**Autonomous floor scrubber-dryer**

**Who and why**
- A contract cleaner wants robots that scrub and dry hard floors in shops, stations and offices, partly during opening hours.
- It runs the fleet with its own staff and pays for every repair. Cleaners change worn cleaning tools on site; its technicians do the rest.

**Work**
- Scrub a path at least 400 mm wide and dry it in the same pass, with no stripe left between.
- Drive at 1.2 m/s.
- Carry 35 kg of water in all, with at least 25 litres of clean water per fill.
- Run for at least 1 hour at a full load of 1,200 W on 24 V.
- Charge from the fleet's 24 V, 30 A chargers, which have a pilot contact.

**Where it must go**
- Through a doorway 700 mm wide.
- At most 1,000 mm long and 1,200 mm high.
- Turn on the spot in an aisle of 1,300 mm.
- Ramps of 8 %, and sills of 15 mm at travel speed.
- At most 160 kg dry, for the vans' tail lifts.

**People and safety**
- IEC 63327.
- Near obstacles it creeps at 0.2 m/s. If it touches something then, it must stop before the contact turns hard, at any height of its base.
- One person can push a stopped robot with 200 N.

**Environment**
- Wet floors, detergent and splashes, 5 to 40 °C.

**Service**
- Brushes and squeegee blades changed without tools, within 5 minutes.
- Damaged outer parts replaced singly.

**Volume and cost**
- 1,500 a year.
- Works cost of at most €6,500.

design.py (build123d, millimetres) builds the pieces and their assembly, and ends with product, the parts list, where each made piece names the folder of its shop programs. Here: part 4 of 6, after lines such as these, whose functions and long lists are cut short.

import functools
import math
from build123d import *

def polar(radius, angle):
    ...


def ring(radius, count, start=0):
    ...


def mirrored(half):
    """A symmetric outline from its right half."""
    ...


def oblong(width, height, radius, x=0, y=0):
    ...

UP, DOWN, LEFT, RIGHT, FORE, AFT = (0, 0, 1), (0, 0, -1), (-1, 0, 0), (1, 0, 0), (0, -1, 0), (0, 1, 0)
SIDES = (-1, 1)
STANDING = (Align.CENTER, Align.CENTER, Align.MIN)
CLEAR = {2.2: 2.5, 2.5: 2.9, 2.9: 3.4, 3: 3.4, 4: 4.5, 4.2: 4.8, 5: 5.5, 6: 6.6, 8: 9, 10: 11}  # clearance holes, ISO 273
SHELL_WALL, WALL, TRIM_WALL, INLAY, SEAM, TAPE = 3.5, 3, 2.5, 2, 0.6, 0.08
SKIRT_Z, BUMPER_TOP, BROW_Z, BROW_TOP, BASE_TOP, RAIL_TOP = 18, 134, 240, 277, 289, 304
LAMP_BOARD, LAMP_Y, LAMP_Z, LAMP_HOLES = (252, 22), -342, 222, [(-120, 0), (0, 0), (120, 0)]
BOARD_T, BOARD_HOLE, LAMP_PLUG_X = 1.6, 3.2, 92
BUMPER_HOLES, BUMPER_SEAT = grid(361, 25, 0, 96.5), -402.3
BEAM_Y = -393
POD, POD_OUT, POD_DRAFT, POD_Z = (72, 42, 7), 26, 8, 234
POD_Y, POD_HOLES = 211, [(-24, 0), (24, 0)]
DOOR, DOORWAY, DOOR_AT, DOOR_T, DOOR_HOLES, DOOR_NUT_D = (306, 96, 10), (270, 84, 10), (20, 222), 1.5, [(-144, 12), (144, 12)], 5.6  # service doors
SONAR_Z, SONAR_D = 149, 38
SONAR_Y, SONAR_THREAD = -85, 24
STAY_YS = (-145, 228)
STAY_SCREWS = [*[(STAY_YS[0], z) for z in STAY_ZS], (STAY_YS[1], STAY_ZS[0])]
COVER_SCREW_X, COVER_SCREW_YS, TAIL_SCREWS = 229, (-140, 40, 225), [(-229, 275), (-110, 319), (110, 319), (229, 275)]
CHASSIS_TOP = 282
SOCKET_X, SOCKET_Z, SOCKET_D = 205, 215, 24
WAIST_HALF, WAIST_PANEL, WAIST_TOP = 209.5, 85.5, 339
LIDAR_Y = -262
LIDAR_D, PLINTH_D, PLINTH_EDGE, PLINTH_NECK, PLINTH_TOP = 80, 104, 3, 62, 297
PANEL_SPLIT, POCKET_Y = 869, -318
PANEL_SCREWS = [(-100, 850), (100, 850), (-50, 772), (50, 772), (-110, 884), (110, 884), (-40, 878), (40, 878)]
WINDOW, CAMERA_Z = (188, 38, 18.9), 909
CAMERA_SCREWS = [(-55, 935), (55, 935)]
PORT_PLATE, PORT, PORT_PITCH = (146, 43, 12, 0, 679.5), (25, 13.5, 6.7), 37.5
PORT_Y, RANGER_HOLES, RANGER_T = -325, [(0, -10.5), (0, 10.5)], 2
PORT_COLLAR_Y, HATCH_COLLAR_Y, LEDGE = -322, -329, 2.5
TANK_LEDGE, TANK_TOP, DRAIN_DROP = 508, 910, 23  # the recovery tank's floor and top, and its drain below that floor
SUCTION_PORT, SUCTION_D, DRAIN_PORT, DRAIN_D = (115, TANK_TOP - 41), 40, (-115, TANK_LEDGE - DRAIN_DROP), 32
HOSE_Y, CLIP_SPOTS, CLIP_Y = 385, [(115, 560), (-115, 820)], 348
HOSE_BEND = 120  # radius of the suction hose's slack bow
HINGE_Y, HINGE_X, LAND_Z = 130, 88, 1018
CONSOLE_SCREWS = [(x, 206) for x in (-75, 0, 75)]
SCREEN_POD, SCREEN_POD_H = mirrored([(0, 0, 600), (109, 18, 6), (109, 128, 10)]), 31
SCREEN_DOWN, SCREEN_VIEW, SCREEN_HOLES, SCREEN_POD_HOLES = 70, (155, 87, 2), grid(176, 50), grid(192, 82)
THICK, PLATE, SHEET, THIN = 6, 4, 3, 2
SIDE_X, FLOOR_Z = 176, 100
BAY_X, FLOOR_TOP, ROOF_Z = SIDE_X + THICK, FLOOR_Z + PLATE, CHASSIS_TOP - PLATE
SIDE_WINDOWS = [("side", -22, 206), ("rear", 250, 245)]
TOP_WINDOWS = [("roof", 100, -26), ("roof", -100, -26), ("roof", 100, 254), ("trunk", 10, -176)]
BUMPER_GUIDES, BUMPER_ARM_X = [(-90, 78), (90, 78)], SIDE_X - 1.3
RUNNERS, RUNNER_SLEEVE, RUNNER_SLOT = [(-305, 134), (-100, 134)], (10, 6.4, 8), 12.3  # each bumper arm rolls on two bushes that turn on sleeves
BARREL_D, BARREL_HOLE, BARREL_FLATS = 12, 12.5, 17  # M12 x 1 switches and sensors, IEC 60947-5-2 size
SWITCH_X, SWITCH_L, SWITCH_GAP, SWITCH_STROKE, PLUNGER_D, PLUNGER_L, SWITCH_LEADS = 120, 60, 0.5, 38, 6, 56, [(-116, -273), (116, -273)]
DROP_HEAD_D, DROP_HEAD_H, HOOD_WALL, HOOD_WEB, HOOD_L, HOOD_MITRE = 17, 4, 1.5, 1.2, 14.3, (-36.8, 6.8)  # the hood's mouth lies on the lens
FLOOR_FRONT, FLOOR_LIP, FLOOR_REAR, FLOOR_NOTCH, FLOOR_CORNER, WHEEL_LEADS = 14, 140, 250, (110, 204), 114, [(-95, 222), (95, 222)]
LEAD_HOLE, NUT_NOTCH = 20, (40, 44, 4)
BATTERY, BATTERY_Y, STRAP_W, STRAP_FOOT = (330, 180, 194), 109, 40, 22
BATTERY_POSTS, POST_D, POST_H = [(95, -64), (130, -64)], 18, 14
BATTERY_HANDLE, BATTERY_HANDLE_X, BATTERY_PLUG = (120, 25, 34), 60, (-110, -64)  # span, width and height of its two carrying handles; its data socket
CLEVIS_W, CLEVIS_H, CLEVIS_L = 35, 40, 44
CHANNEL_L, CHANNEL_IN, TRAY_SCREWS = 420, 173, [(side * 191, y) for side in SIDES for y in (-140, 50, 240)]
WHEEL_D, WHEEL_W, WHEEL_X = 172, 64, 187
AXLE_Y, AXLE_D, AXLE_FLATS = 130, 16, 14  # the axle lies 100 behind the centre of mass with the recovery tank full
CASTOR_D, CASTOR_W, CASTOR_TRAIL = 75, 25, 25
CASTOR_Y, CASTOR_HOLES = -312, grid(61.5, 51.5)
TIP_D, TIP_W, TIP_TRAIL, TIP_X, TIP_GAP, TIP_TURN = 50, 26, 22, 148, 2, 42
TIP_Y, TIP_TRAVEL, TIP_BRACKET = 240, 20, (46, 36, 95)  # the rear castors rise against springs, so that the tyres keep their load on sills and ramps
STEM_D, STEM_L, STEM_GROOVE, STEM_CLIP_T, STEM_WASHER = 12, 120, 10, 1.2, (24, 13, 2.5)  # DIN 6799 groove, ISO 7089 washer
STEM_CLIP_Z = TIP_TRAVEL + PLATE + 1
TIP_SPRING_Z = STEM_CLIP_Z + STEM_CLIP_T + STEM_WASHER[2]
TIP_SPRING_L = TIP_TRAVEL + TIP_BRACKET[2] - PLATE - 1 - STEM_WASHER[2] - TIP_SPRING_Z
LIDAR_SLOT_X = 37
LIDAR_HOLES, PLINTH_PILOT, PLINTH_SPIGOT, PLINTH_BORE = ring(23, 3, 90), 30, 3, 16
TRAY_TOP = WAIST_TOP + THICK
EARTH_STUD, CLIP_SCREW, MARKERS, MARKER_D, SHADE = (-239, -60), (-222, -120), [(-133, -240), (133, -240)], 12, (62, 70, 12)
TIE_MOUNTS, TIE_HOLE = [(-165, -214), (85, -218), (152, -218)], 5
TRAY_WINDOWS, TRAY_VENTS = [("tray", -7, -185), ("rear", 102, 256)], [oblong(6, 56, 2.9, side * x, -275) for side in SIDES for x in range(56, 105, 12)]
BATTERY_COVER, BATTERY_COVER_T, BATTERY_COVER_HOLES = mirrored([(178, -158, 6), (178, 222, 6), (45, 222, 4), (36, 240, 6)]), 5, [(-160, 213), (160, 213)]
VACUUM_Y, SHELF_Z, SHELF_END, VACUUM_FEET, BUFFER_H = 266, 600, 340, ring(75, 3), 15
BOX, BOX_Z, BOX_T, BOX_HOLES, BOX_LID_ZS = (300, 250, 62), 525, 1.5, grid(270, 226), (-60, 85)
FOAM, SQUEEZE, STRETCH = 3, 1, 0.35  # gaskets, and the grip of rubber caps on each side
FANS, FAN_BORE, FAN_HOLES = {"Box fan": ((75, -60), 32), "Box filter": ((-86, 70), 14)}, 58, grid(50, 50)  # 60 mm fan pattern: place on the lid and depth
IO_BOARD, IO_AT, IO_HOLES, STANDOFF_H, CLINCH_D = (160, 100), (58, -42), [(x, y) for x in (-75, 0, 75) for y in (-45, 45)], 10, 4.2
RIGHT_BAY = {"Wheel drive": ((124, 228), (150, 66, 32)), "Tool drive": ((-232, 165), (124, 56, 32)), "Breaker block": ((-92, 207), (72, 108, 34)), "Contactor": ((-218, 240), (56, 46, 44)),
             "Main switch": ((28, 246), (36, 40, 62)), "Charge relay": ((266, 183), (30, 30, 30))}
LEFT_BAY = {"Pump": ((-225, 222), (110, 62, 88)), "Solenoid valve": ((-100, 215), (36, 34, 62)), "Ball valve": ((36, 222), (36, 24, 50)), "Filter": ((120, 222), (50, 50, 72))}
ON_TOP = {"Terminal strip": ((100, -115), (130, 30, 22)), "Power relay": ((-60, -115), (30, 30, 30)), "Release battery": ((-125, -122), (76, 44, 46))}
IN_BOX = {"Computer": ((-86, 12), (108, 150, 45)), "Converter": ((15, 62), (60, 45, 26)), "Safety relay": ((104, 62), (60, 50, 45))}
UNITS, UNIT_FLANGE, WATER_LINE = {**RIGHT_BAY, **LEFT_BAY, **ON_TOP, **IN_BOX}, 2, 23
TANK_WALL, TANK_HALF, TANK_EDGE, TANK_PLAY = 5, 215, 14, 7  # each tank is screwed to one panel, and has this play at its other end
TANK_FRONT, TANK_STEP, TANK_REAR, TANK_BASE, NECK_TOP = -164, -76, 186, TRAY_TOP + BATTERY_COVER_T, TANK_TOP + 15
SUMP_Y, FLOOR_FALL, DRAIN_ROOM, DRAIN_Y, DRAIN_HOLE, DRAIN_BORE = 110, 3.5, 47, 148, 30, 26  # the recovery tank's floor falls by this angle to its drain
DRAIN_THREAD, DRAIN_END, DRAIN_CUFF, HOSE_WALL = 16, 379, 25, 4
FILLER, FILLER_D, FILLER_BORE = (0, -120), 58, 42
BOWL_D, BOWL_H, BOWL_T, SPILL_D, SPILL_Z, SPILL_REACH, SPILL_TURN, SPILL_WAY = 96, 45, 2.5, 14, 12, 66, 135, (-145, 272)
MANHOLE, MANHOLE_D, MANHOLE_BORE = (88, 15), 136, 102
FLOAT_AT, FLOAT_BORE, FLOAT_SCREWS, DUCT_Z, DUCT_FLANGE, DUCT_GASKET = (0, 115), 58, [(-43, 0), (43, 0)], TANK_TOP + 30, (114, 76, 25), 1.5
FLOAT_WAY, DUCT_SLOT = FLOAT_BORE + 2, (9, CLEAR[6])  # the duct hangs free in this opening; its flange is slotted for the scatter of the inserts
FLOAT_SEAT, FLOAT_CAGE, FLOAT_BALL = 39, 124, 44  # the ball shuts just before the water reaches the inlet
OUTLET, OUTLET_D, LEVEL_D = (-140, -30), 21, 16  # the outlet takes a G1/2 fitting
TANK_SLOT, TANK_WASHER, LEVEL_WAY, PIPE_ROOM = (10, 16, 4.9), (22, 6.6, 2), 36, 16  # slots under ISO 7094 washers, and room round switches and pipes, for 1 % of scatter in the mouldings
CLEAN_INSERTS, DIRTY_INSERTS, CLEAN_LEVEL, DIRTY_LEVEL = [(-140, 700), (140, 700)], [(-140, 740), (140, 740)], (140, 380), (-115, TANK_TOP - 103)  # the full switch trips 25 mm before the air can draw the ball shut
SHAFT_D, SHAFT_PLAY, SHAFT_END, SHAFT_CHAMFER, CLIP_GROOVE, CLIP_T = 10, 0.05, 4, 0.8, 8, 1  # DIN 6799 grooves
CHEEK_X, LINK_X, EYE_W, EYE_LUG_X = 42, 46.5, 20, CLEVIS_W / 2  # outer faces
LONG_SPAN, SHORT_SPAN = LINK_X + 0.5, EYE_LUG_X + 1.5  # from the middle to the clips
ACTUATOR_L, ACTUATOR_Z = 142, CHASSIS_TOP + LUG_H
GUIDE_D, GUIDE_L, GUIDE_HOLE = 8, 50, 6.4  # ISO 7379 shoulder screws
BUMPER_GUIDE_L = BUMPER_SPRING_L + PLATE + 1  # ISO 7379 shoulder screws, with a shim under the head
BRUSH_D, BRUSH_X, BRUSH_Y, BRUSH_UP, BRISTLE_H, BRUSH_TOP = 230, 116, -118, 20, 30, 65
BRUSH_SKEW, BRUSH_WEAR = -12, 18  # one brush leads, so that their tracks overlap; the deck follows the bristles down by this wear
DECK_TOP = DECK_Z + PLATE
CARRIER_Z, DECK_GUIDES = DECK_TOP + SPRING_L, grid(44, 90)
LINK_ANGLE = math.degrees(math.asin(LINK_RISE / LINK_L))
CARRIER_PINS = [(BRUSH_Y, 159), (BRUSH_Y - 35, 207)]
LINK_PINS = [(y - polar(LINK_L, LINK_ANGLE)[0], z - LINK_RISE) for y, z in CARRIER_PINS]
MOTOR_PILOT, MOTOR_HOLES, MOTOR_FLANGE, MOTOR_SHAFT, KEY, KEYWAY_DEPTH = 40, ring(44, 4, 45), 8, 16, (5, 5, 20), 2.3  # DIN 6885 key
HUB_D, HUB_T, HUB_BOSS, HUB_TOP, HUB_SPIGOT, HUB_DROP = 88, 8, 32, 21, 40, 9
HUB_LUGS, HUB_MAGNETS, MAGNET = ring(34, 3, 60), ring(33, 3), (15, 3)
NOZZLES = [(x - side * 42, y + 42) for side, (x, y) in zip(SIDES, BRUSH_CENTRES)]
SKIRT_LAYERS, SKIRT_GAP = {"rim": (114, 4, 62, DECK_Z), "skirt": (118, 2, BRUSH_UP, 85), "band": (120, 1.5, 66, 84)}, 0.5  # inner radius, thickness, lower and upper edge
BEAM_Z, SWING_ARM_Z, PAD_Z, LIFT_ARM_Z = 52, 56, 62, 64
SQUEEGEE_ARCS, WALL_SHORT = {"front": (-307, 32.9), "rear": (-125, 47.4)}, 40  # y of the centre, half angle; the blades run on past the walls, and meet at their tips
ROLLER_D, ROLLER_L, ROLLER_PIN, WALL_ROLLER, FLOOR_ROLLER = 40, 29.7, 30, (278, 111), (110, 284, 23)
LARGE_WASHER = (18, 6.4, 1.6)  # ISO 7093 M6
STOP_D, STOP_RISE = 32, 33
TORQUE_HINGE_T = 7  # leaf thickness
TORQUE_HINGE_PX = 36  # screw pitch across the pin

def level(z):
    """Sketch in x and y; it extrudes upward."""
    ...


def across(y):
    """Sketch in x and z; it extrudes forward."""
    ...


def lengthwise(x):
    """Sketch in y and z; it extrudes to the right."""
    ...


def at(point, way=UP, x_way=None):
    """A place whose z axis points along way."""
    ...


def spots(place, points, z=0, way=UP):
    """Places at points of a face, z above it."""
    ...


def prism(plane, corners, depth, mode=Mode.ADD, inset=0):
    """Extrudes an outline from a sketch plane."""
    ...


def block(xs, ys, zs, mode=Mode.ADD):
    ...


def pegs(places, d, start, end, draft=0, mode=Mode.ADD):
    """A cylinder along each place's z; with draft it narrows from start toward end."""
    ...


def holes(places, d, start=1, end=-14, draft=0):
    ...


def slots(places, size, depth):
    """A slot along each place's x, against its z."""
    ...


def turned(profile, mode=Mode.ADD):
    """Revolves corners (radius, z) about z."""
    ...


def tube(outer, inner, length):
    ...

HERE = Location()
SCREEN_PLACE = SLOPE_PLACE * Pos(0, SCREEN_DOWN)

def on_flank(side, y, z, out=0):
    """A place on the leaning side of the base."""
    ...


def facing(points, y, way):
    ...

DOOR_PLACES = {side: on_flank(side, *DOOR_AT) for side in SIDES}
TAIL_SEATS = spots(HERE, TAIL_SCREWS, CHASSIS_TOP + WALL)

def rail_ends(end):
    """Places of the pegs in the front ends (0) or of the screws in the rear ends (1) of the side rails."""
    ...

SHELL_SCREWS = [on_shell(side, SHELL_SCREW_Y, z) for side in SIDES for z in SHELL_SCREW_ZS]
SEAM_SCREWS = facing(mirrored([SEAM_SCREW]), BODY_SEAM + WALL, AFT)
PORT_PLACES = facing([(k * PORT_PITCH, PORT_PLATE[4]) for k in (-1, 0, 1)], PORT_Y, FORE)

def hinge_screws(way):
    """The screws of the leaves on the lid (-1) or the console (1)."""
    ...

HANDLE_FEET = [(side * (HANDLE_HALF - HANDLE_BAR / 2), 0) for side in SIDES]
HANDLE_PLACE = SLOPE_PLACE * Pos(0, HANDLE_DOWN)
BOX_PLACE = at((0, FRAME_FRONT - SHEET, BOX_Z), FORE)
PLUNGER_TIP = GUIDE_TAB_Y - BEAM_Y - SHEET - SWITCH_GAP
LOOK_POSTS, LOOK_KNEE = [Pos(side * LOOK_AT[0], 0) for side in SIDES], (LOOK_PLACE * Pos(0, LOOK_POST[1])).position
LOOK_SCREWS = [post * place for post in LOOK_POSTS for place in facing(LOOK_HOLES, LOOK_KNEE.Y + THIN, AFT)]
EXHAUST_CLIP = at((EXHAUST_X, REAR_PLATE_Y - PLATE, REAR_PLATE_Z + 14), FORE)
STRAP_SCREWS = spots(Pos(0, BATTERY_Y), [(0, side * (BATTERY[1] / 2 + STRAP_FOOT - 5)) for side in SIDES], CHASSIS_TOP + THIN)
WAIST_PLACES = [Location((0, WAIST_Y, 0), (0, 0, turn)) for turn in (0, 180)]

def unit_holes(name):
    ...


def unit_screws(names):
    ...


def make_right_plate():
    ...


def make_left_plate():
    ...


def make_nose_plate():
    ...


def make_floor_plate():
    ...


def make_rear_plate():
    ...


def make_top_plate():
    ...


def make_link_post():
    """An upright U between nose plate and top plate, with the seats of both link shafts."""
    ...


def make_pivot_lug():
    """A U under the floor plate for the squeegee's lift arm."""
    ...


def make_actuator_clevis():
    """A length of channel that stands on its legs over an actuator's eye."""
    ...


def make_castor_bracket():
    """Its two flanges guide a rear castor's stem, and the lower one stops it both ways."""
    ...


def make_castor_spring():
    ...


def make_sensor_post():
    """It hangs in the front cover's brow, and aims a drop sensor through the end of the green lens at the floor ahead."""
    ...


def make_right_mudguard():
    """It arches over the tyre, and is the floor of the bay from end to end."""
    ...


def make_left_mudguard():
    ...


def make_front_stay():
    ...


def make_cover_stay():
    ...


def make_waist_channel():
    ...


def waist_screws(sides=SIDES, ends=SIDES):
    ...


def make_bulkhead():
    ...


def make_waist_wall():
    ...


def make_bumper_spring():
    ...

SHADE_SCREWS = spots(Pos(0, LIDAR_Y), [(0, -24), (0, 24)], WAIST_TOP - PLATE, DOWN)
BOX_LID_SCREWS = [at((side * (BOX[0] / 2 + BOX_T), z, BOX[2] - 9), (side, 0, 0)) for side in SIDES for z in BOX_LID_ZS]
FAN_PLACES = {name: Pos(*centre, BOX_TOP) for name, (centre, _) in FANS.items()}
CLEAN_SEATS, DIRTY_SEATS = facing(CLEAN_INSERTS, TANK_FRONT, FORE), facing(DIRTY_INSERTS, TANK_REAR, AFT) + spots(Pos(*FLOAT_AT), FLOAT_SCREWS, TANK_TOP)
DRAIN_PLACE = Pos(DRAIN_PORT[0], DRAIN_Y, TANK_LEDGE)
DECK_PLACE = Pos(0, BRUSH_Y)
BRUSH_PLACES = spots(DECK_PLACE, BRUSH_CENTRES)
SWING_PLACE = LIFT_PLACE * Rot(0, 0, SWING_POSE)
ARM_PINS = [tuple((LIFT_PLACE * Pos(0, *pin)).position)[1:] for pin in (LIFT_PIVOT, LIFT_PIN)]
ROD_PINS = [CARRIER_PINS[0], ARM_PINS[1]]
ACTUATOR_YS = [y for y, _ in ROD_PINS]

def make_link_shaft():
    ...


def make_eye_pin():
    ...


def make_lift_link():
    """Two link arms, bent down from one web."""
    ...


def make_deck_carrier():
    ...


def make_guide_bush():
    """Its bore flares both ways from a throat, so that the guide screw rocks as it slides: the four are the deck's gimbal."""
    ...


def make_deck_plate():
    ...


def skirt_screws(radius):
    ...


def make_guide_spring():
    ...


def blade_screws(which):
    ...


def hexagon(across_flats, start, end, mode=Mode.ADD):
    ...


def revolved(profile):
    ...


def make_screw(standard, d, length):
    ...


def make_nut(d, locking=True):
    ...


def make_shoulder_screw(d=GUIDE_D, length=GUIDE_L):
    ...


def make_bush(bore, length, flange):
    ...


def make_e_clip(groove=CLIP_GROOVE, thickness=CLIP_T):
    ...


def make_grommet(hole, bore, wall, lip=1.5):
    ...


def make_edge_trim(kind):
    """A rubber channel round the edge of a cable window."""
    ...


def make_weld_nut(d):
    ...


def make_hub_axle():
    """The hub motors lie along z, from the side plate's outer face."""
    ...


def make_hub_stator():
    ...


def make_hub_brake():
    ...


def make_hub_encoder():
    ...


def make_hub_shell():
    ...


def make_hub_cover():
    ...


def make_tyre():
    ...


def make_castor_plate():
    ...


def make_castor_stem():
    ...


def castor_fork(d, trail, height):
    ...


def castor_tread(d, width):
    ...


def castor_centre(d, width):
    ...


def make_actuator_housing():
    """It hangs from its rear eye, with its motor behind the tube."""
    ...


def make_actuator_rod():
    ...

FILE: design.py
def make_worm_clip(d):
    with BuildPart() as clip:
        pegs([HERE], d + 1.4, 0, 9)
        pegs([at((0, d / 2 + 4, 4.5), RIGHT)], 8, -8, 14)
        holes([HERE], d, 0, 9)
    return clip.part


def make_rubber_mount():
    return revolved([(0, -10), (2, -10), (2, 0), (7.5, 0), (7.5, BUFFER_H), (2, BUFFER_H), (2, BUFFER_H - 7), (0, BUFFER_H - 7)])


# ---------------------------------------------------------------- electrics and sensors


def unit_flange(name):
    width, height, depth = UNITS[name][1]
    prism(Plane.XY, oblong(width, height + 20, 3), UNIT_FLANGE)
    holes(spots(HERE, unit_holes(name), UNIT_FLANGE), CLEAR[3 if name in IN_BOX else 4])
    return width, height, depth


def finned_unit(name):
    with BuildPart() as unit:
        width, height, depth = unit_flange(name)
        Box(width, height, depth, align=STANDING)
        with Locations((0, 0, depth)), GridLocations(8, 0, int(width / 8) - 2, 1):
            Box(4, height - 26, 10, mode=Mode.SUBTRACT)
    return unit.part


def terminal_unit(name, columns, rows):
    with BuildPart() as unit:
        width, height, depth = unit_flange(name)
        prism(Plane.XY, oblong(width, height, 3), depth)
        with Locations((0, 0, depth)), GridLocations(width / (columns + 0.5), height / (rows + 0.2), columns, rows):
            Box(0.5 * width / columns, 0.35 * height / rows, 4, mode=Mode.SUBTRACT)
    return unit.part


def fan_hood(name):
    """A louvred hood with a filter mat, and in the deeper one the fan."""
    depth = FANS[name][1]
    with BuildPart() as hood:
        prism(Plane.XY, oblong(70, 70, 5), depth)
        holes([HERE], FAN_BORE, 0, depth - 2)
        if name == "Box fan":
            pegs([HERE], 24, 6.5, depth - 2)  # its motor; the blades are left out
        holes(spots(HERE, FAN_HOLES), 4, 0, 10)
        with Locations((0, 0, depth)), GridLocations(0, 6, 1, 7):
            Box(40, 4, 6, mode=Mode.SUBTRACT)
    return hood.part


def make_battery():
    with BuildPart() as battery:
        Box(*BATTERY, align=STANDING)
        fillet(battery.edges(), 5)
        pegs(spots(HERE, BATTERY_POSTS, BATTERY[2]), POST_D, 0, POST_H)
        pegs([Pos(*BATTERY_PLUG, BATTERY[2])], BARREL_D, 0, POST_H)
        span, width, height = BATTERY_HANDLE
        for side in SIDES:
            hoop = [(span / 2, BATTERY[2] + height, 14), (span / 2, BATTERY[2]), (span / 2 - 5, BATTERY[2]), (span / 2 - 5, BATTERY[2] + height - 5, 9)]
            prism(lengthwise(side * BATTERY_HANDLE_X - width / 2), mirrored(hoop), width)
    return battery.part


def make_terminal_boot():
    r = POST_D / 2 - STRETCH
    with BuildPart() as boot:
        turned([(r, 0), (r + 3, 0), (r + 3, POST_H + 3, 3), (0, POST_H + 3), (0, POST_H), (r, POST_H)])
        holes([at((0, 0, 8), FORE)], 7, 0, POST_D)
    return boot.part


def make_main_switch():
    with BuildPart() as switch:
        width, height, depth = unit_flange("Main switch")
        prism(Plane.XY, oblong(width, height, 4), depth - 22)
        pegs([HERE], 30, depth - 22, depth - 16)
        prism(level(depth - 16), oblong(8, 30, 3), 16)
    return switch.part


def make_lidar():
    """Its window is a ring between base and cap."""
    r = LIDAR_D / 2
    with BuildPart() as lidar:
        turned([(0, 0), (r, 0), (r, 8), (r - 0.5, 8.3), (r, 8.6), (r, 19), (r - 3, 19), (r - 3, 31), (r, 31), (r, 34, 1), (0, 34)])
        holes(spots(HERE, LIDAR_HOLES), 4, 0, 9)
        for side in SIDES:
            block((side * LIDAR_SLOT_X, side * (LIDAR_SLOT_X + 1.2)), (-r, -8), (0, 6), Mode.SUBTRACT)
    return lidar.part


def make_camera():
    """Depth camera bar with its mounting ears; its apertures are sunk in its face."""
    with BuildPart() as camera:
        prism(level(-14), oblong(*WINDOW), 24, inset=1)
        for x, z in CAMERA_SCREWS:
            prism(level(-WALL), oblong(14, 20, 3, x, z - CAMERA_Z - 3), WALL)
        holes(spots(Pos(0, -CAMERA_Z), CAMERA_SCREWS), CLEAR[2.9])
        prism(level(10), oblong(*WINDOW), 2.5, inset=LEDGE + 0.6)
        add(make_camera_optics(), mode=Mode.SUBTRACT)
    return camera.part


@functools.cache
def make_camera_optics():
    with BuildPart(mode=Mode.PRIVATE) as optics:
        block((-75, 75), (-4, 4), (6, 8))
        for x, width, height in ((-70, 33, 20), (-40, 12.4, 12.4), (0, 52, 24), (40, 12.4, 12.4), (70, 33, 20)):
            prism(level(8), oblong(width, height, height / 2 - 0.1, x), 4.8)
        pegs([Pos(-13, 0, 12.8)], 17, 0, 3, 20)
        pegs([Pos(13, 0, 12.8)], 11, 0, 3, 20)
    return optics.part


def make_range_sensor():
    with BuildPart() as sensor:
        prism(level(-RANGER_T), oblong(26, 26, 2), RANGER_T)
        block((-6, 6), (-4, 4), (-RANGER_T - 5, 0))
        prism(Plane.XY, oblong(*PORT), 8, inset=0.25)
        block((-4.5, 4.5), (-5, 5), (6, 8), Mode.SUBTRACT)
        holes(spots(HERE, [(-8, 0), (8, 0)], 8), 3, 0, -0.6)
        holes(spots(HERE, RANGER_HOLES), CLEAR[2.2])
    return sensor.part


def make_range_lens():
    with BuildPart() as lens:
        block((-4.5, 4.5), (-5, 5), (6, 8.2))
    return lens.part


def make_sonar():
    return revolved([(0, -26), (SONAR_THREAD / 2, -26), (SONAR_THREAD / 2, 0), (SONAR_D / 2, 0), (SONAR_D / 2, 4.5, 2), (8, 6), (8, 5), (0, 5)])


def make_drop_sensor():
    """Emitter and receiver lie side by side in its flush face."""
    return revolved([(0, -30), (BARREL_D / 2, -30), (BARREL_D / 2, 0), (DROP_HEAD_D / 2, 0), (DROP_HEAD_D / 2, DROP_HEAD_H, 1), (0, DROP_HEAD_H)])


def make_panel_nut(thread, flats):
    with BuildPart() as nut:
        hexagon(flats, 0, 5)
        holes([HERE], thread, 0, 5)
    return nut.part


def make_charge_socket():
    with BuildPart() as socket:
        turned([(0, -28), (SOCKET_D / 2, -28), (SOCKET_D / 2, 0), (17, 0), (17, 3), (13, 3), (13, 10), (10, 10), (10, 2), (0, 2)])
        holes(spots(HERE, ring(5, 3, 90), 2), 3.5, 0, -10)
    return socket.part


def make_socket_cap():
    return revolved([(13 - STRETCH, 3), (15.5, 3), (15.5, 12.5, 1.5), (0, 12.5), (0, 10), (13 - STRETCH, 10)])


def make_service_socket():
    with BuildPart() as socket:
        turned([(0, -30), (11, -30), (11, 0), (14.5, 0), (14.5, 4, 1), (0, 4)])
        block((-6, 6), (-4, 4), (-10, 4), Mode.SUBTRACT)  # RJ45
    return socket.part


def make_marker_lamp():
    with BuildPart() as lamp:
        prism(Plane.XY, oblong(27, 16, 2), 2.5)
        pegs([HERE], MARKER_D, 0, -12)
    return lamp.part


def make_switch_body():
    """A threaded barrel: its two nuts set the plunger's gap to the bumper beam."""
    nose, bore = PLUNGER_TIP - SWITCH_STROKE, PLUNGER_D / 2 + 0.05
    return revolved([(0, nose - SWITCH_L), (BARREL_D / 2, nose - SWITCH_L), (BARREL_D / 2, nose), (bore, nose), (bore, nose - PLUNGER_L), (0, nose - PLUNGER_L)])


def make_switch_plunger():
    tail = PLUNGER_TIP - PLUNGER_L
    return revolved([(0, tail), (PLUNGER_D / 2, tail), (PLUNGER_D / 2, PLUNGER_TIP, 2), (0, PLUNGER_TIP)])


def panel_switch(face):
    """A 22 mm operator with its contacts in the barrel."""
    return revolved([(0, -42), (10, -42), (10, -14), (11, -14), (11, 0), (14.5, 0), *face])


def make_stop_body():
    return panel_switch([(14.5, 11, 1.2), (9.15, 11), (9.15, 1), (0, 1)])


def make_stop_head():
    return revolved([(0, 6), (9, 6), (9, STOP_RISE - 12), (STOP_D / 2, STOP_RISE - 10), (STOP_D / 2, STOP_RISE, 2.5), (0, STOP_RISE)])


def make_key_switch():
    with BuildPart() as switch:
        add(panel_switch([(14.5, 8, 1.2), (8, 8), (8, 12), (0, 12)]))
        block((-1, 1), (-4.5, 4.5), (4, 12), Mode.SUBTRACT)
    return switch.part


def make_reset_button():
    return panel_switch([(14.5, 2), (12, 3.5), (9, 3.5), (9, 2.5), (8.5, 2.5), (8.5, 3.5), (0, 3.5)])


def make_screen():
    with BuildPart() as screen:
        prism(level(SCREEN_POD_H - 20), oblong(165, 100, 3), 20 - TRIM_WALL)
        prism(level(SCREEN_POD_H - 14), oblong(184, 62, 3), 2)
        holes(spots(HERE, SCREEN_HOLES, SCREEN_POD_H - 12), CLEAR[2.9])
    return screen.part


def make_cable_clip():
    with BuildPart() as clip:
        block((-6, 14), (-5, 5), (0, 1.5))
        pegs([at((14, 0, 4), AFT)], 8, -5, 5)
        holes([at((14, 0, 4), AFT)], 5, -5, 5)
        holes([Pos(0, 0, 1.5)], CLEAR[3])
    return clip.part


def make_tie_mount():
    """Its slotted arrowhead snaps up through the tray, and takes a cable tie."""
    r = TIE_HOLE / 2
    with BuildPart() as mount:
        prism(across(1), mirrored([(r - 1.2, -THICK - 7), (r + 0.5, -THICK - 0.5), (r + 0.5, -THICK), (r - 0.3, -THICK), (r - 0.3, 1)]), 2)
        block((-1, 1), (-1, 1), (-THICK - 4.5, -1), Mode.SUBTRACT)
        turned([(0, 0), (5, 0), (5, 2, 1), (0, 2)])
    return mount.part


# ---------------------------------------------------------------- plumbing


def hose_tails(points, start, end):
    """Tails along x at points (y, z), with their bores."""
    places = [at((0, y, z), RIGHT) for y, z in points]
    pegs(places, 8, start, end)
    holes(places, 5, start, end)


def make_pump():
    with BuildPart() as pump:
        length, height, depth = unit_flange("Pump")
        block((-length / 2 + 10, length / 2 - 10), (-15, 15), (0, 25))
        pegs([at((0, 0, 48), RIGHT)], 58, -20, length / 2)
        prism(lengthwise(-length / 2), oblong(height, depth - 10, 10, 0, depth / 2 + 8), 36)
        hose_tails([(0, WATER_LINE), (0, WATER_LINE + 60)], -length / 2 - 14, -length / 2 + 2)
    return pump.part


def make_solenoid_valve():
    with BuildPart() as valve:
        length, height, depth = unit_flange("Solenoid valve")
        Box(length, height, 34, align=STANDING)
        pegs([HERE], 30, 34, depth)
        hose_tails([(7, WATER_LINE)], -length / 2 - 12, length / 2 + 12)
        hose_tails([(-7, WATER_LINE)], -length / 2 - 12, 0)
    return valve.part


def make_ball_valve():
    with BuildPart() as valve:
        length, height, depth = unit_flange("Ball valve")
        Box(length, height, 35, align=STANDING)
        pegs([HERE], 10, 35, depth - 6)
        prism(level(depth - 6), oblong(40, 12, 4, 10), 6)
        pegs([at((0, 0, WATER_LINE), AFT)], 8, 0, height / 2 + 12)
        holes([at((0, 0, WATER_LINE), AFT)], 5, 4, height / 2 + 12)
        hose_tails([(0, WATER_LINE)], -length / 2 - 12, length / 2 + 12)
    return valve.part


def make_filter():
    with BuildPart() as strainer:
        length, _, depth = unit_flange("Filter")
        turned([(0, 0), (length / 2 - 1, 0), (length / 2 - 1, 36), (20, 36), (19, depth, 8), (0, depth)])
        hose_tails([(0, WATER_LINE)], -length / 2 - 12, length / 2 + 12)
    return strainer.part


def make_tank_outlet():
    return revolved([(3, -TANK_WALL), (OUTLET_D / 2, -TANK_WALL), (OUTLET_D / 2, 0), (16, 0), (16, 4), (8, 4), (8, 14), (4.5, 14), (4.5, 32), (3, 32)])


def make_level_switch():
    return revolved([(0, -60), (5.5, -60, 3), (5.5, -28), (4, -26), (4, -12), (6, -10), (6, 0.8), (12, 0.8), (12, 7), (5, 7), (5, 12), (0, 12)])


def make_filler_bowl():
    """What overflows leaves by the tail in its side."""
    r, rim, tail = FILLER_BORE / 2, BOWL_D / 2, [at((0, 0, SPILL_Z), RIGHT)]
    with BuildPart() as bowl:
        turned([(0, -TANK_WALL), (r, -TANK_WALL), (r, 0), (rim - 5, 0, 3), (rim, BOWL_H), (0, BOWL_H)])
        pegs(tail, SPILL_D, 0, SPILL_REACH)
        turned([(0, -TANK_WALL), (r - 2, -TANK_WALL), (r - 2, BOWL_T), (rim - 5 - BOWL_T, BOWL_T), (rim - BOWL_T, BOWL_H), (0, BOWL_H)], Mode.SUBTRACT)
        holes(tail, SPILL_D - 3, 0, SPILL_REACH)
    return bowl.part

def make_filler_plug():
    r = FILLER_BORE / 2 - 2
    return revolved([(1, 0), (r - 3, 0), (r - 3, -10), (r - 1, -10), (r, -8), (r, 0), (r + 8, 0), (r + 8, 14, 2), (1, 14)])


def make_debris_basket():
    r = MANHOLE_BORE / 2 - 1
    with BuildPart() as basket:
        turned([(0, -160), (r, -160), (r, 0), (r + 5, 0), (r + 5, 1), (r - 1, 1), (r - 1, -159), (0, -159)])
        holes([at((SUCTION_PORT[0] - MANHOLE[0] - 4, 0, SUCTION_PORT[1] - NECK_TOP), AFT)], SUCTION_D + 6, 0, 60)
        with Locations((0, 0, -128)), PolarLocations(r, 16):
            Box(6, 3, 50, mode=Mode.SUBTRACT)
    return basket.part


def make_float_duct():
    """The cage hangs in the tank; the ball rises against the seat under the elbow."""
    rise = DUCT_Z - TANK_TOP
    with BuildPart() as duct:
        turned([(0, -FLOAT_CAGE - 3), (FLOAT_BORE / 2 - 2, -FLOAT_CAGE - 3), (FLOAT_BORE / 2 - 2, -8), (FLOAT_BORE / 2, -6), (FLOAT_BORE / 2, 1), (24, 1), (24, rise + 24, 8), (0, rise + 24)])
        prism(level(1), oblong(*DUCT_FLANGE), 4)
        pegs([at((0, 0, rise), AFT)], 38, 0, 36)
        turned([(0, -FLOAT_CAGE), (24, -FLOAT_CAGE), (24, -FLOAT_SEAT - 7), (17, -FLOAT_SEAT), (17, rise + 18), (0, rise + 18)], Mode.SUBTRACT)
        holes([at((0, 0, rise), AFT)], 32, 0, 36)
        with Locations((0, 0, 42 - FLOAT_CAGE)), PolarLocations(25, 6):
            Box(10, 16, 64, mode=Mode.SUBTRACT)
        slots(spots(HERE, FLOAT_SCREWS, 5), DUCT_SLOT, 5)
    return duct.part


def make_float_ball():
    with BuildPart() as ball:
        Sphere(FLOAT_BALL / 2)
    return ball.part


def bent_pipe(d, wall, radius, *corners):
    """It starts along y, and runs through corners (y, z) behind the body."""
    with BuildPart() as pipe:
        with BuildLine(Plane.YZ):
            FilletPolyline(*corners, radius=radius)
        with BuildSketch(across(corners[0][0])):
            Circle(d / 2)
            Circle(d / 2 - wall, mode=Mode.SUBTRACT)
        sweep()
    return pipe.part


def make_suction_pipe():
    return bent_pipe(SUCTION_D, 2, 32, (MANHOLE[1] + MANHOLE_BORE / 2 + 1 - HOSE_Y, 0), (0, 0), (0, -70))


ELBOW_L = TANK_REAR - 1 - DRAIN_Y
DRAIN_PIPE_L = DRAIN_END - DRAIN_Y - ELBOW_L + DRAIN_THREAD


def make_drain_elbow():
    """Its socket lies along z; its flange is welded under the tank's floor, and its neck ends flush inside."""
    neck = [at((0, DRAIN_DROP, 0), AFT)]
    with BuildPart() as elbow:
        pegs(neck, DRAIN_HOLE, 0, TANK_WALL)
        pegs(neck, DRAIN_D + 12, 0, -3)
        pegs(neck, DRAIN_D + 8, -3, -DRAIN_DROP - 20)
        pegs([HERE], DRAIN_D + 6, 0, ELBOW_L)
        holes(neck, DRAIN_BORE + 1, TANK_WALL, -DRAIN_DROP - DRAIN_BORE / 2 - 0.5)
        holes([HERE], DRAIN_BORE, 0, ELBOW_L)
        holes([HERE], DRAIN_D, ELBOW_L - DRAIN_THREAD, ELBOW_L)
    return elbow.part


def make_drain_pipe():
    """It reaches out through the rear shell, and ends in a bead behind the hose's clamp."""
    r, end = DRAIN_D / 2, DRAIN_PIPE_L
    return revolved([(DRAIN_BORE / 2, 0), (r - 1, 0), (r, 1), (r, end - 6), (r + 0.7, end - 5), (r - 0.5, end), (DRAIN_BORE / 2, end)])


def make_drain_hose():
    return bent_pipe(DRAIN_D + 2 * HOSE_WALL, HOSE_WALL, 35, (DRAIN_END - DRAIN_CUFF - HOSE_Y, 0), (30, 0), (30, 110), (0, 220), (0, TANK_TOP - DRAIN_PORT[1]))


def make_drain_plug():
    r = DRAIN_D / 2
    return revolved([(0, -18), (r - 1, -18), (r + 0.4, -15), (r + 0.4, 0), (r + 7, 0), (r + 7, 12, 3), (0, 12)])


def make_hose_clip(d):
    out = HOSE_Y - CLIP_Y
    with BuildPart() as clip:
        block((-9, 9), (-8, 8), (0, out - d / 2 + 2))
        pegs([at((0, 0, out), AFT)], d + 5, -8, 8)
        holes([at((0, 0, out), AFT)], d, -8, 8)
        block((0.7 - d / 2, d / 2 - 0.7), (-8, 8), (out, out + d), Mode.SUBTRACT)
        holes([HERE], CLEAR[4], 0, out)
        holes([HERE], 9, 4, out)
    return clip.part


# ---------------------------------------------------------------- places of the copies

HUB_PLACES = [at((side * BAY_X, AXLE_Y, WHEEL_D / 2), (side, 0, 0)) for side in SIDES]
CASTOR_PLACE = Pos(0, CASTOR_Y, FLOOR_Z)
CASTOR_AXLE = CASTOR_PLACE * at((CASTOR_TRAIL, 0, CASTOR_D / 2 - FLOOR_Z), AFT)
TIP_PLACES = [Location((side * TIP_X, TIP_Y, FLOOR_Z), (0, 0, 90 - side * (90 - TIP_TURN))) for side in SIDES]
TIP_AXLES = [place * at((TIP_TRAIL, 0, TIP_D / 2 + TIP_GAP - FLOOR_Z), AFT) for place in TIP_PLACES]
LONG_PINS, EYE_PINS = [*LINK_PINS, *CARRIER_PINS, *ARM_PINS], [(y, ACTUATOR_Z) for y in ACTUATOR_YS]
SKIRT_PLACES = [DECK_PLACE * Rot(0, 0, BRUSH_SKEW + turn) for turn in (0, 180)]
GUIDE_PLACES = spots(DECK_PLACE, DECK_GUIDES, DECK_TOP) + facing(BUMPER_GUIDES, BEAM_Y + SHEET, AFT)
ROLLER_PLACES = spots(SWING_PLACE, mirrored([WALL_ROLLER]), BEAM_Z, DOWN) + [SWING_PLACE * at((side * FLOOR_ROLLER[0], *FLOOR_ROLLER[1:]), (side, 0, 0)) for side in SIDES]
POD_PLACES, SONAR_PLACES = [on_flank(side, POD_Y, POD_Z) for side in SIDES], [on_flank(side, SONAR_Y, SONAR_Z) for side in SIDES]
RANGER_PLACES = PORT_PLACES + [place * Pos(0, 0, POD_OUT - 9) for place in POD_PLACES]
CAMERA_PLACE, FLOAT_PLACE = at((0, POCKET_Y, CAMERA_Z), FORE), Pos(*FLOAT_AT, TANK_TOP)
VACUUM_PLACE, IO_PLACE = Pos(0, VACUUM_Y, SHELF_Z + BUFFER_H), BOX_PLACE * Pos(*IO_AT, STANDOFF_H)
HINGE_PLACES, HINGE_SEAT = [Location((side * HINGE_X, HINGE_Y, LAND_Z), (0, 0, -90)) for side in SIDES], LAND_Z + TORQUE_HINGE_T + 0.32
INSERT_PLACES = CLEAN_SEATS + DIRTY_SEATS
LEVEL_PLACES = facing([CLEAN_LEVEL], TANK_FRONT, FORE) + facing([DIRTY_LEVEL], TANK_REAR, AFT)
CLIP_PLACES = facing(CLIP_SPOTS, CLIP_Y, AFT)
ELBOW_PLACE, BOWL_PLACE = DRAIN_PLACE * at((0, 0, -DRAIN_DROP), AFT), Location((*FILLER, NECK_TOP), (0, 0, SPILL_TURN))
STEM_PLACES = [Location((side * TIP_X, TIP_Y, FLOOR_Z), (0, 0, -90)) for side in SIDES]
RUNNER_PLACES = [at((side * SIDE_X, y, z), (-side, 0, 0)) for side in SIDES for y, z in RUNNERS]
MOTOR_GLANDS = [tuple((place * Pos(0, 44, DECK_TOP + 130)).position) for place in BRUSH_PLACES]
MUFFLER_PLACE, HINGE_BAR_PLACE = VACUUM_PLACE * Pos(127, 40, 42), Pos(0, HINGE_Y - TORQUE_HINGE_PX / 2, LAND_Z - WALL)
TRIM_PLACES = [*[(kind, at((side * SIDE_X, y, z), (side, 0, 0))) for kind, y, z in SIDE_WINDOWS for side in SIDES], *[(kind, Pos(x, y, ROOF_Z)) for kind, x, y in TOP_WINDOWS],
               *[(kind, Pos(x, y, WAIST_TOP)) for kind, x, y in TRAY_WINDOWS]]


def behind(places, depth):
    """The places on the far side of a wall."""
    return [place * at((0, 0, -depth), DOWN) for place in places]


def both_ends(pins, x):
    return [at((side * x, y, z), (side, 0, 0), FORE) for y, z in pins for side in SIDES]


# Screws in tapped metal or weld nuts, and the axle nuts, are set with medium threadlocker; thumb screws are not
SCREWS = {
    "Castor screw": ("ISO4762", 8, 16, spots(CASTOR_PLACE, CASTOR_HOLES, PLATE)),
    "Motor screw": ("ISO4762", 6, 20, [spot for place in BRUSH_PLACES for spot in spots(place, MOTOR_HOLES, DECK_TOP + MOTOR_FLANGE)]),
    "Hub screw": ("ISO4762", 6, 16, [place * at((0, 0, BRUSH_TOP - HUB_DROP - 2), DOWN) for place in BRUSH_PLACES]),
    "Drive lug": ("ISO4762", 6, 8, [spot for place in BRUSH_PLACES for spot in spots(place, HUB_LUGS, BRUSH_TOP, DOWN)]),
    "Skirt screw": ("ISO7380", 4, 8, [place * spot for place in SKIRT_PLACES for spot in skirt_screws(sum(SKIRT_LAYERS["band"][:2]))]),
    "Blade screw": ("DIN653", 4, 10, [SWING_PLACE * spot for which in SQUEEGEE_ARCS for spot in blade_screws(which)]),
    "Door screw": ("DIN653", 4, 10, [spot for place in DOOR_PLACES.values() for spot in spots(place, DOOR_HOLES, DOOR_T)]),
    "Unit screw": ("ISO7380", 4, 6, unit_screws([*RIGHT_BAY, *LEFT_BAY, *ON_TOP])),
    "Strap screw": ("ISO7380", 4, 6, STRAP_SCREWS),
    "Lidar screw": ("ISO4762", 4, 25, spots(Pos(0, LIDAR_Y), LIDAR_HOLES, ROOF_Z, DOWN)),
    "Waist screw": ("ISO7380", 3, 6, [WAIST_PLACES[0] * spot for spot in waist_screws()]),
    "Lamp board screw": ("TAPPING", 2.9, 9.5, facing([(x, LAMP_Z) for x, _ in LAMP_HOLES], LAMP_Y + BOARD_T, AFT)),
    "Bumper screw": ("ISO7380", 2.5, 12, facing(BUMPER_HOLES, BUMPER_SEAT, FORE)),
    "Runner screw": ("ISO7380", 6, 25, behind(RUNNER_PLACES, THICK)),
    "Sensor post screw": ("TAPPING", 2.9, 9.5, LOOK_SCREWS),
    "Exhaust clip screw": ("ISO4762", 4, 8, [EXHAUST_CLIP * Pos(0, 0, 4)]),
    "Port screw": ("TAPPING", 2.2, 6.5, [spot for place in RANGER_PLACES[:3] for spot in spots(place, RANGER_HOLES, -RANGER_T, DOWN)]),
    "Pod sensor screw": ("TAPPING", 2.2, 6.5, [spot for place in RANGER_PLACES[3:] for spot in spots(place, RANGER_HOLES, -RANGER_T, DOWN)]),
    "Pod screw": ("TAPPING", 2.9, 9.5, [spot for place in POD_PLACES for spot in spots(place, POD_HOLES, -WALL, DOWN)]),
    "Cover screw": ("ISO10642", 4, 12, spots(HERE, mirrored([(COVER_SCREW_X, y) for y in COVER_SCREW_YS]), BASE_TOP)),
    "Rear cover screw": ("ISO7380", 4, 8, TAIL_SEATS),
    "Stay screw": ("ISO10642", 3, 6, [on_flank(side, y, z) for side in SIDES for y, z in STAY_SCREWS]),
    "Tray screw": ("ISO7380", 8, 20, spots(HERE, TRAY_SCREWS, TRAY_TOP)),
    "Battery cover screw": ("ISO7380", 4, 10, spots(HERE, BATTERY_COVER_HOLES, TANK_BASE)),
    "Fan screw": ("ISO7380", 4, 10, [spot for place in FAN_PLACES.values() for spot in spots(BOX_PLACE * place, FAN_HOLES, -BOX_T, DOWN)]),
    "Earth stud": ("ISO7380", 8, 20, [at((*EARTH_STUD, WAIST_TOP), DOWN)]),
    "Cable clip screw": ("ISO4762", 3, 16, [Pos(*CLIP_SCREW, TRAY_TOP + 1.5)]),  # its pointed tip is drawn blunt
    "Shade screw": ("ISO7380", 3, 10, SHADE_SCREWS),
    "Vacuum screw": ("ISO4762", 4, 8, spots(VACUUM_PLACE, VACUUM_FEET, 3)),
    "Box screw": ("ISO7380", 3, 5, spots(BOX_PLACE, BOX_HOLES, BOX_T)),
    "Electronics screw": ("ISO7380", 3, 5, unit_screws(IN_BOX) + spots(IO_PLACE, IO_HOLES, BOARD_T)),
    "Box lid screw": ("ISO7380", 3, 6, [BOX_PLACE * spot for spot in BOX_LID_SCREWS]),
    "Tank screw": ("ISO4762", 6, 16, [place * Pos(0, 0, 1 + SHEET + TANK_WASHER[2]) for place in INSERT_PLACES[:4]]),
    "Duct screw": ("ISO4762", 6, 14, spots(FLOAT_PLACE, FLOAT_SCREWS, 5)),
    "Camera screw": ("TAPPING", 2.9, 9.5, facing(CAMERA_SCREWS, POCKET_Y + WALL, AFT)),
    "Panel screw": ("TAPPING", 2.9, 9.5, facing(PANEL_SCREWS, POCKET_Y + WALL, AFT)),
    "Front shell screw": ("ISO10642", 4, 10, SHELL_SCREWS),
    "Rear shell screw": ("ISO7380", 4, 10, rail_ends(1)),
    "Seam screw": ("TAPPING", 2.9, 9.5, SEAM_SCREWS),
    "Hose clip screw": ("ISO4762", 4, 12, [place * Pos(0, 0, 4) for place in CLIP_PLACES]),
    "Screen screw": ("TAPPING", 2.9, 9.5, spots(SCREEN_PLACE, SCREEN_HOLES, SCREEN_POD_H - 14, DOWN)),
    "Screen pod screw": ("TAPPING", 4.2, 16, spots(SCREEN_PLACE, SCREEN_POD_HOLES, -WALL - SHEET, DOWN)),
    "Handle screw": ("ISO7380", 8, 25, spots(HANDLE_PLACE, HANDLE_FEET, -WALL - 2 * SHEET, DOWN)),
    "Console screw": ("ISO7380", 6, 16, spots(HERE, CONSOLE_SCREWS, LAND_Z + LARGE_WASHER[2])),
    "Lid screw": ("ISO10642", 6, 16, spots(HERE, hinge_screws(-1), HINGE_SEAT)),
    "Hinge screw": ("ISO10642", 6, 20, spots(HERE, hinge_screws(1), HINGE_SEAT)),
}


def screws(name):
    standard, d, length, places = SCREWS[name]
    return [place * make_screw(standard, d, length) for place in places]


def placed(piece, places):
    return [place * piece for place in places]


def trims(kind):
    return placed(make_edge_trim(kind), [place for which, place in TRIM_PLACES if which == kind])


# ---------------------------------------------------------------- entries of the product

WHITE, GREY, YELLOW, BLACK, COATED = "#eeeeee plastic", "#6b6b71 plastic", "#bf8612 plastic", "black plastic", "#55555a paint"


def made(material, finish, *names, **more):
    return {name: {"folder": name.lower().replace(" ", "_"), "material": material, "finish": finish, **more} for name in names}


def bought(what, material, finish, grams, *threads, **more):
    return {"bought": what, "material": material, "finish": finish, "grams": grams, **({"threads": list(threads)} if threads else {}), **more}


def thread(d, pitch, start, end, male=True, point=(0, 0)):
    return {"male": male, "d": d, "pitch": pitch, "from": [*point, start], "to": [*point, end]}


def copies(name, *numbers):
    """Those copies of a piece; all of them for a screw."""
    return [f"{name}-{k}" for k in numbers or range(1, len(SCREWS[name][3]) + 1)]


def each(number, *names):
    return [f"{name}-{number}" for name in names]


def way_of(place, sign=1):
    return [round(sign * v, 5) + 0.0 for v in place.z_axis.direction]


def put(names, way, travel):
    return {"put": names, "from": way_of(way) if isinstance(way, Location) else list(way), "travel": travel}


def steered(names, *moves):
    return {"put": names, "path": [list(move) for move in moves]}


def drive_in(name, *numbers, reach=3):
    """One step for each direction in which these screws go in."""
    ways = {}
    for copy in copies(name, *numbers):
        ways.setdefault(tuple(way_of(SCREWS[name][3][int(copy.rpartition("-")[2]) - 1])), []).append(copy)
    return [put(names, way, SCREWS[name][2] + reach) for way, names in ways.items()]


def pinned(shaft, pair, *more):
    """A shaft goes in from the right, and takes its two clips."""
    return [steered([shaft], (110, 0, 0), *more), put(copies("E-clip", 2 * pair - 1, 2 * pair), AFT, 16)]


def joint(name, kind, on, moves, place, **more):
    return {"name": name, "type": kind, "on": on, "moves": moves, "at": list(place.position), "axis": way_of(place), **more}


def pin_axis(pin):
    return at((0, *pin), RIGHT)


def slack_bow(start, end):
    """Points of a hose that hangs from start, sweeps out to the left past end and comes back to it, in four arcs: its slack for the squeegee's lift and swing."""
    offset = Vector(start.X - end.X, start.Y - end.Y)
    side, drop, out = offset.length, start.Z - end.Z, offset.normalized()
    mean, half = math.degrees(math.asin(math.hypot(side, drop) / (4 * HOSE_BEND))), math.degrees(math.atan2(side, drop))
    points = [(start, DOWN)]
    for angle in (-mean - half, mean - half):
        run, rise = polar(1, angle)
        step = (out * math.copysign(1 - run, angle) + Vector(DOWN) * abs(rise)) * HOSE_BEND
        points += [(points[-1][0] + step, out * rise + Vector(DOWN) * run), (points[-1][0] + 2 * step, DOWN)]
    return [["frame", list(point), list(way)] for point, way in points[:-2]]


def cable(d, *corners, finish="black rubber", last="frame", tail=1):
    """A cable along a line of corners, bent to three diameters and more. Its tail moves with the body last."""
    points = [Vector(corner) for corner in corners]
    ways = [(b - a).normalized() for a, b in zip(points, points[1:])]
    stops = [(points[0], ways[0])]
    for point, a, b in zip(points[1:], ways, ways[1:]):
        reach = 3.3 * d * math.tan(math.radians(a.get_angle(b)) / 2)
        stops += [(point - a * reach, a), (point + b * reach, b)]
    stops.append((points[-1], ways[-1]))
    return {"d": d, "finish": finish, "through": [[last if k >= len(stops) - tail else "frame", list(point), list(way)] for k, (point, way) in enumerate(stops)]}


def to_strip(x, y, z):
    """Up through the top plate, and into the terminal strip from behind."""
    return (x, y, z), (x, y, CHASSIS_TOP + 12), (x, -100, CHASSIS_TOP + 12)


def to_strip_front(x, z):
    return (x, -172, z), (x, -172, CHASSIS_TOP + 12), (x, -130, CHASSIS_TOP + 12)


def up_to_console(lane, top):
    """From the terminal strip through the tray, and up beside the electronics box to the top of the frame."""
    x, z, y = 12 - 8 * lane, 326 + 6 * lane, -224 - 7 * lane
    return (72 + 8 * lane, -122, 304), (72 + 8 * lane, -122, z), (x, -150, z), (x, -185, 322), (x, -185, 364), (x, y, 364), (180, y, 364), (180, y, top), (228, y, top)


def to_nozzle(k):
    x, y = NOZZLES[k]
    return (x, BRUSH_Y + y, 150), (x, BRUSH_Y + y, DECK_TOP + 20)


def to_gland(k, low):
    """Up behind a brush motor, in a loop that follows the deck."""
    x, _, z = MOTOR_GLANDS[k]
    return (x, -12, low), (x, -12, z), MOTOR_GLANDS[k]


if __name__ == "__main__":
    assembly = Compound(children=[
        HERE * make_floor_plate(),  # Floor plate-1
        HERE * make_left_plate(),  # Left plate-1
        HERE * make_right_plate(),  # Right plate-1
        HERE * make_nose_plate(),  # Nose plate-1
        HERE * make_rear_plate(),  # Rear plate-1
        HERE * make_top_plate(),  # Top plate-1
        HERE * make_link_post(),  # Link post-1
        at((0, ARM_PINS[0][0], FLOOR_Z), DOWN) * make_pivot_lug(),  # Pivot lug-1
        *placed(make_actuator_clevis(), [at((0, y, CHASSIS_TOP + CLEVIS_H), AFT, RIGHT) for y in ACTUATOR_YS]),  # Actuator clevis
        *placed(make_castor_bracket(), [Location((0, TIP_Y, 0), (0, 0, turn)) for turn in (180, 0)]),  # Castor bracket
        *placed(make_sensor_post(), LOOK_POSTS),  # Sensor post
        *placed(make_front_stay(), [Location((0, STAY_YS[0], 0), (0, 0, turn)) for turn in (180, 0)]),  # Front stay
        *placed(make_cover_stay(), [Location((0, STAY_YS[1], 0), (0, 0, turn)) for turn in (180, 0)]),  # Cover stay
        HERE * make_left_mudguard(),  # Left mudguard-1
        HERE * make_right_mudguard(),  # Right mudguard-1
        *placed(make_waist_channel(), WAIST_PLACES),  # Waist channel
        *placed(make_weld_nut(8), spots(HERE, TRAY_SCREWS, WAIST_TOP - PLATE, DOWN)),  # Tray nut
        *placed(make_bulkhead(), WAIST_PLACES),  # Bulkhead
        *placed(make_waist_wall(), WAIST_PLACES),  # Waist wall
        *trims("side"),  # Side trim
        *trims("rear"),  # Rear trim
        *trims("roof"),  # Roof trim
        *trims("trunk"),  # Trunk trim
        *trims("tray"),  # Tray trim
        *placed(make_grommet(LEAD_HOLE, 15, PLATE), spots(HERE, WHEEL_LEADS + SWITCH_LEADS, FLOOR_TOP) + [Pos(*SPILL_WAY, CHASSIS_TOP)]),  # Floor grommet
        *placed(make_hub_axle(), HUB_PLACES),  # Wheel axle
        *placed(make_hub_stator(), HUB_PLACES),  # Wheel stator
        *placed(make_hub_brake(), HUB_PLACES),  # Wheel brake
        *placed(make_hub_encoder(), HUB_PLACES),  # Wheel encoder
        *placed(tube(30.9, 20, 12), [place * Pos(0, 0, z) for z in (13, 48) for place in HUB_PLACES]),  # Wheel bearing inner ring
        *placed(tube(42, 31, 12), [place * Pos(0, 0, z) for z in (13, 48) for place in HUB_PLACES]),  # Wheel bearing outer ring
        *placed(tube(35, 20.1, 5), [place * Pos(0, 0, 7) for place in HUB_PLACES]),  # Wheel seal
        *placed(tube(130, 122, 32), [place * Pos(0, 0, 21) for place in HUB_PLACES]),  # Wheel rotor
        *placed(make_hub_shell(), HUB_PLACES),  # Wheel shell
        *placed(make_hub_cover(), HUB_PLACES),  # Wheel cover
        *placed(make_tyre(), HUB_PLACES),  # Tyre
        CASTOR_PLACE * make_castor_plate(),  # Castor plate-1
        CASTOR_PLACE * castor_fork(CASTOR_D, CASTOR_TRAIL, FLOOR_Z),  # Castor fork-1
        CASTOR_AXLE * castor_centre(CASTOR_D, CASTOR_W),  # Castor wheel-1
        CASTOR_AXLE * castor_tread(CASTOR_D, CASTOR_W),  # Castor tread-1
        *placed(make_castor_stem(), TIP_PLACES),  # Rear castor stem
        *placed(castor_fork(TIP_D, TIP_TRAIL, FLOOR_Z - TIP_GAP), TIP_PLACES),  # Rear castor fork
        *placed(castor_centre(TIP_D, TIP_W), TIP_AXLES),  # Rear castor wheel
        *placed(castor_tread(TIP_D, TIP_W), TIP_AXLES),  # Rear castor tread
        *placed(make_nut(AXLE_D, False), behind(HUB_PLACES, THICK)),  # Axle nut
        *placed(make_nut(8), spots(CASTOR_PLACE, CASTOR_HOLES, -2.5, DOWN)),  # Castor plate nut

        *placed(make_bush(STEM_D, PLATE + 1, 20), [place * at((0, 0, TIP_TRAVEL + z), way) for z, way in ((PLATE, UP), (TIP_BRACKET[2] - PLATE, DOWN)) for place in STEM_PLACES]),  # Stem bush
        *placed(make_e_clip(STEM_GROOVE, STEM_CLIP_T), [place * Pos(0, 0, STEM_CLIP_Z) for place in STEM_PLACES]),  # Stem clip
        *placed(tube(*STEM_WASHER), [place * Pos(0, 0, z) for z in (STEM_CLIP_Z + STEM_CLIP_T, TIP_SPRING_Z + TIP_SPRING_L) for place in STEM_PLACES]),  # Stem washer
        *placed(make_castor_spring(), [place * Pos(0, 0, TIP_SPRING_Z) for place in STEM_PLACES]),  # Castor spring
        *placed(make_bush(SHAFT_D, 7, 18), both_ends(LONG_PINS[:5], CHEEK_X) + both_ends(EYE_PINS, EYE_LUG_X)),  # Pivot bush
        *placed(make_link_shaft(), map(pin_axis, LONG_PINS)),  # Link shaft
        *placed(make_eye_pin(), map(pin_axis, EYE_PINS)),  # Eye pin
        *placed(make_e_clip(), both_ends(LONG_PINS, LONG_SPAN + 0.05) + both_ends(EYE_PINS, SHORT_SPAN + 0.05)),  # E-clip
        *placed(make_lift_link(), [Location((0, *pin), (LINK_ANGLE, 0, 0)) for pin in LINK_PINS]),  # Lift link
        *placed(make_actuator_housing(), [Pos(0, *pin) for pin in EYE_PINS]),  # Actuator housing
        *placed(make_actuator_rod(), [Pos(0, *pin) for pin in ROD_PINS]),  # Actuator rod
        Pos(0, BRUSH_Y, CARRIER_Z) * make_deck_carrier(),  # Deck carrier-1
        *placed(make_guide_bush(), [place * Pos(0, 0, GUIDE_L - 1) for place in GUIDE_PLACES[:4]]),  # Guide bush
        *placed(tube(14, GUIDE_D + 0.1, 1), [place * Pos(0, 0, BUMPER_GUIDE_L - 1) for place in GUIDE_PLACES[4:]]),  # Guide shim
        *placed(make_guide_spring(), GUIDE_PLACES[:4]),  # Guide spring
        *placed(make_bumper_spring(), GUIDE_PLACES[4:]),  # Bumper spring
        *placed(make_shoulder_screw(), GUIDE_PLACES[:4]),  # Guide screw
        *placed(make_shoulder_screw(GUIDE_D, BUMPER_GUIDE_L), GUIDE_PLACES[4:]),  # Bumper guide
        *placed(make_shoulder_screw(GUIDE_D, ROLLER_PIN), ROLLER_PLACES),  # Shoulder screw
        *placed(make_nut(6), behind(GUIDE_PLACES[:4], PLATE) + behind(GUIDE_PLACES[4:], SHEET) + behind(ROLLER_PLACES, PLATE)),  # Lock nut
        DECK_PLACE * make_deck_plate(),  # Deck plate-1
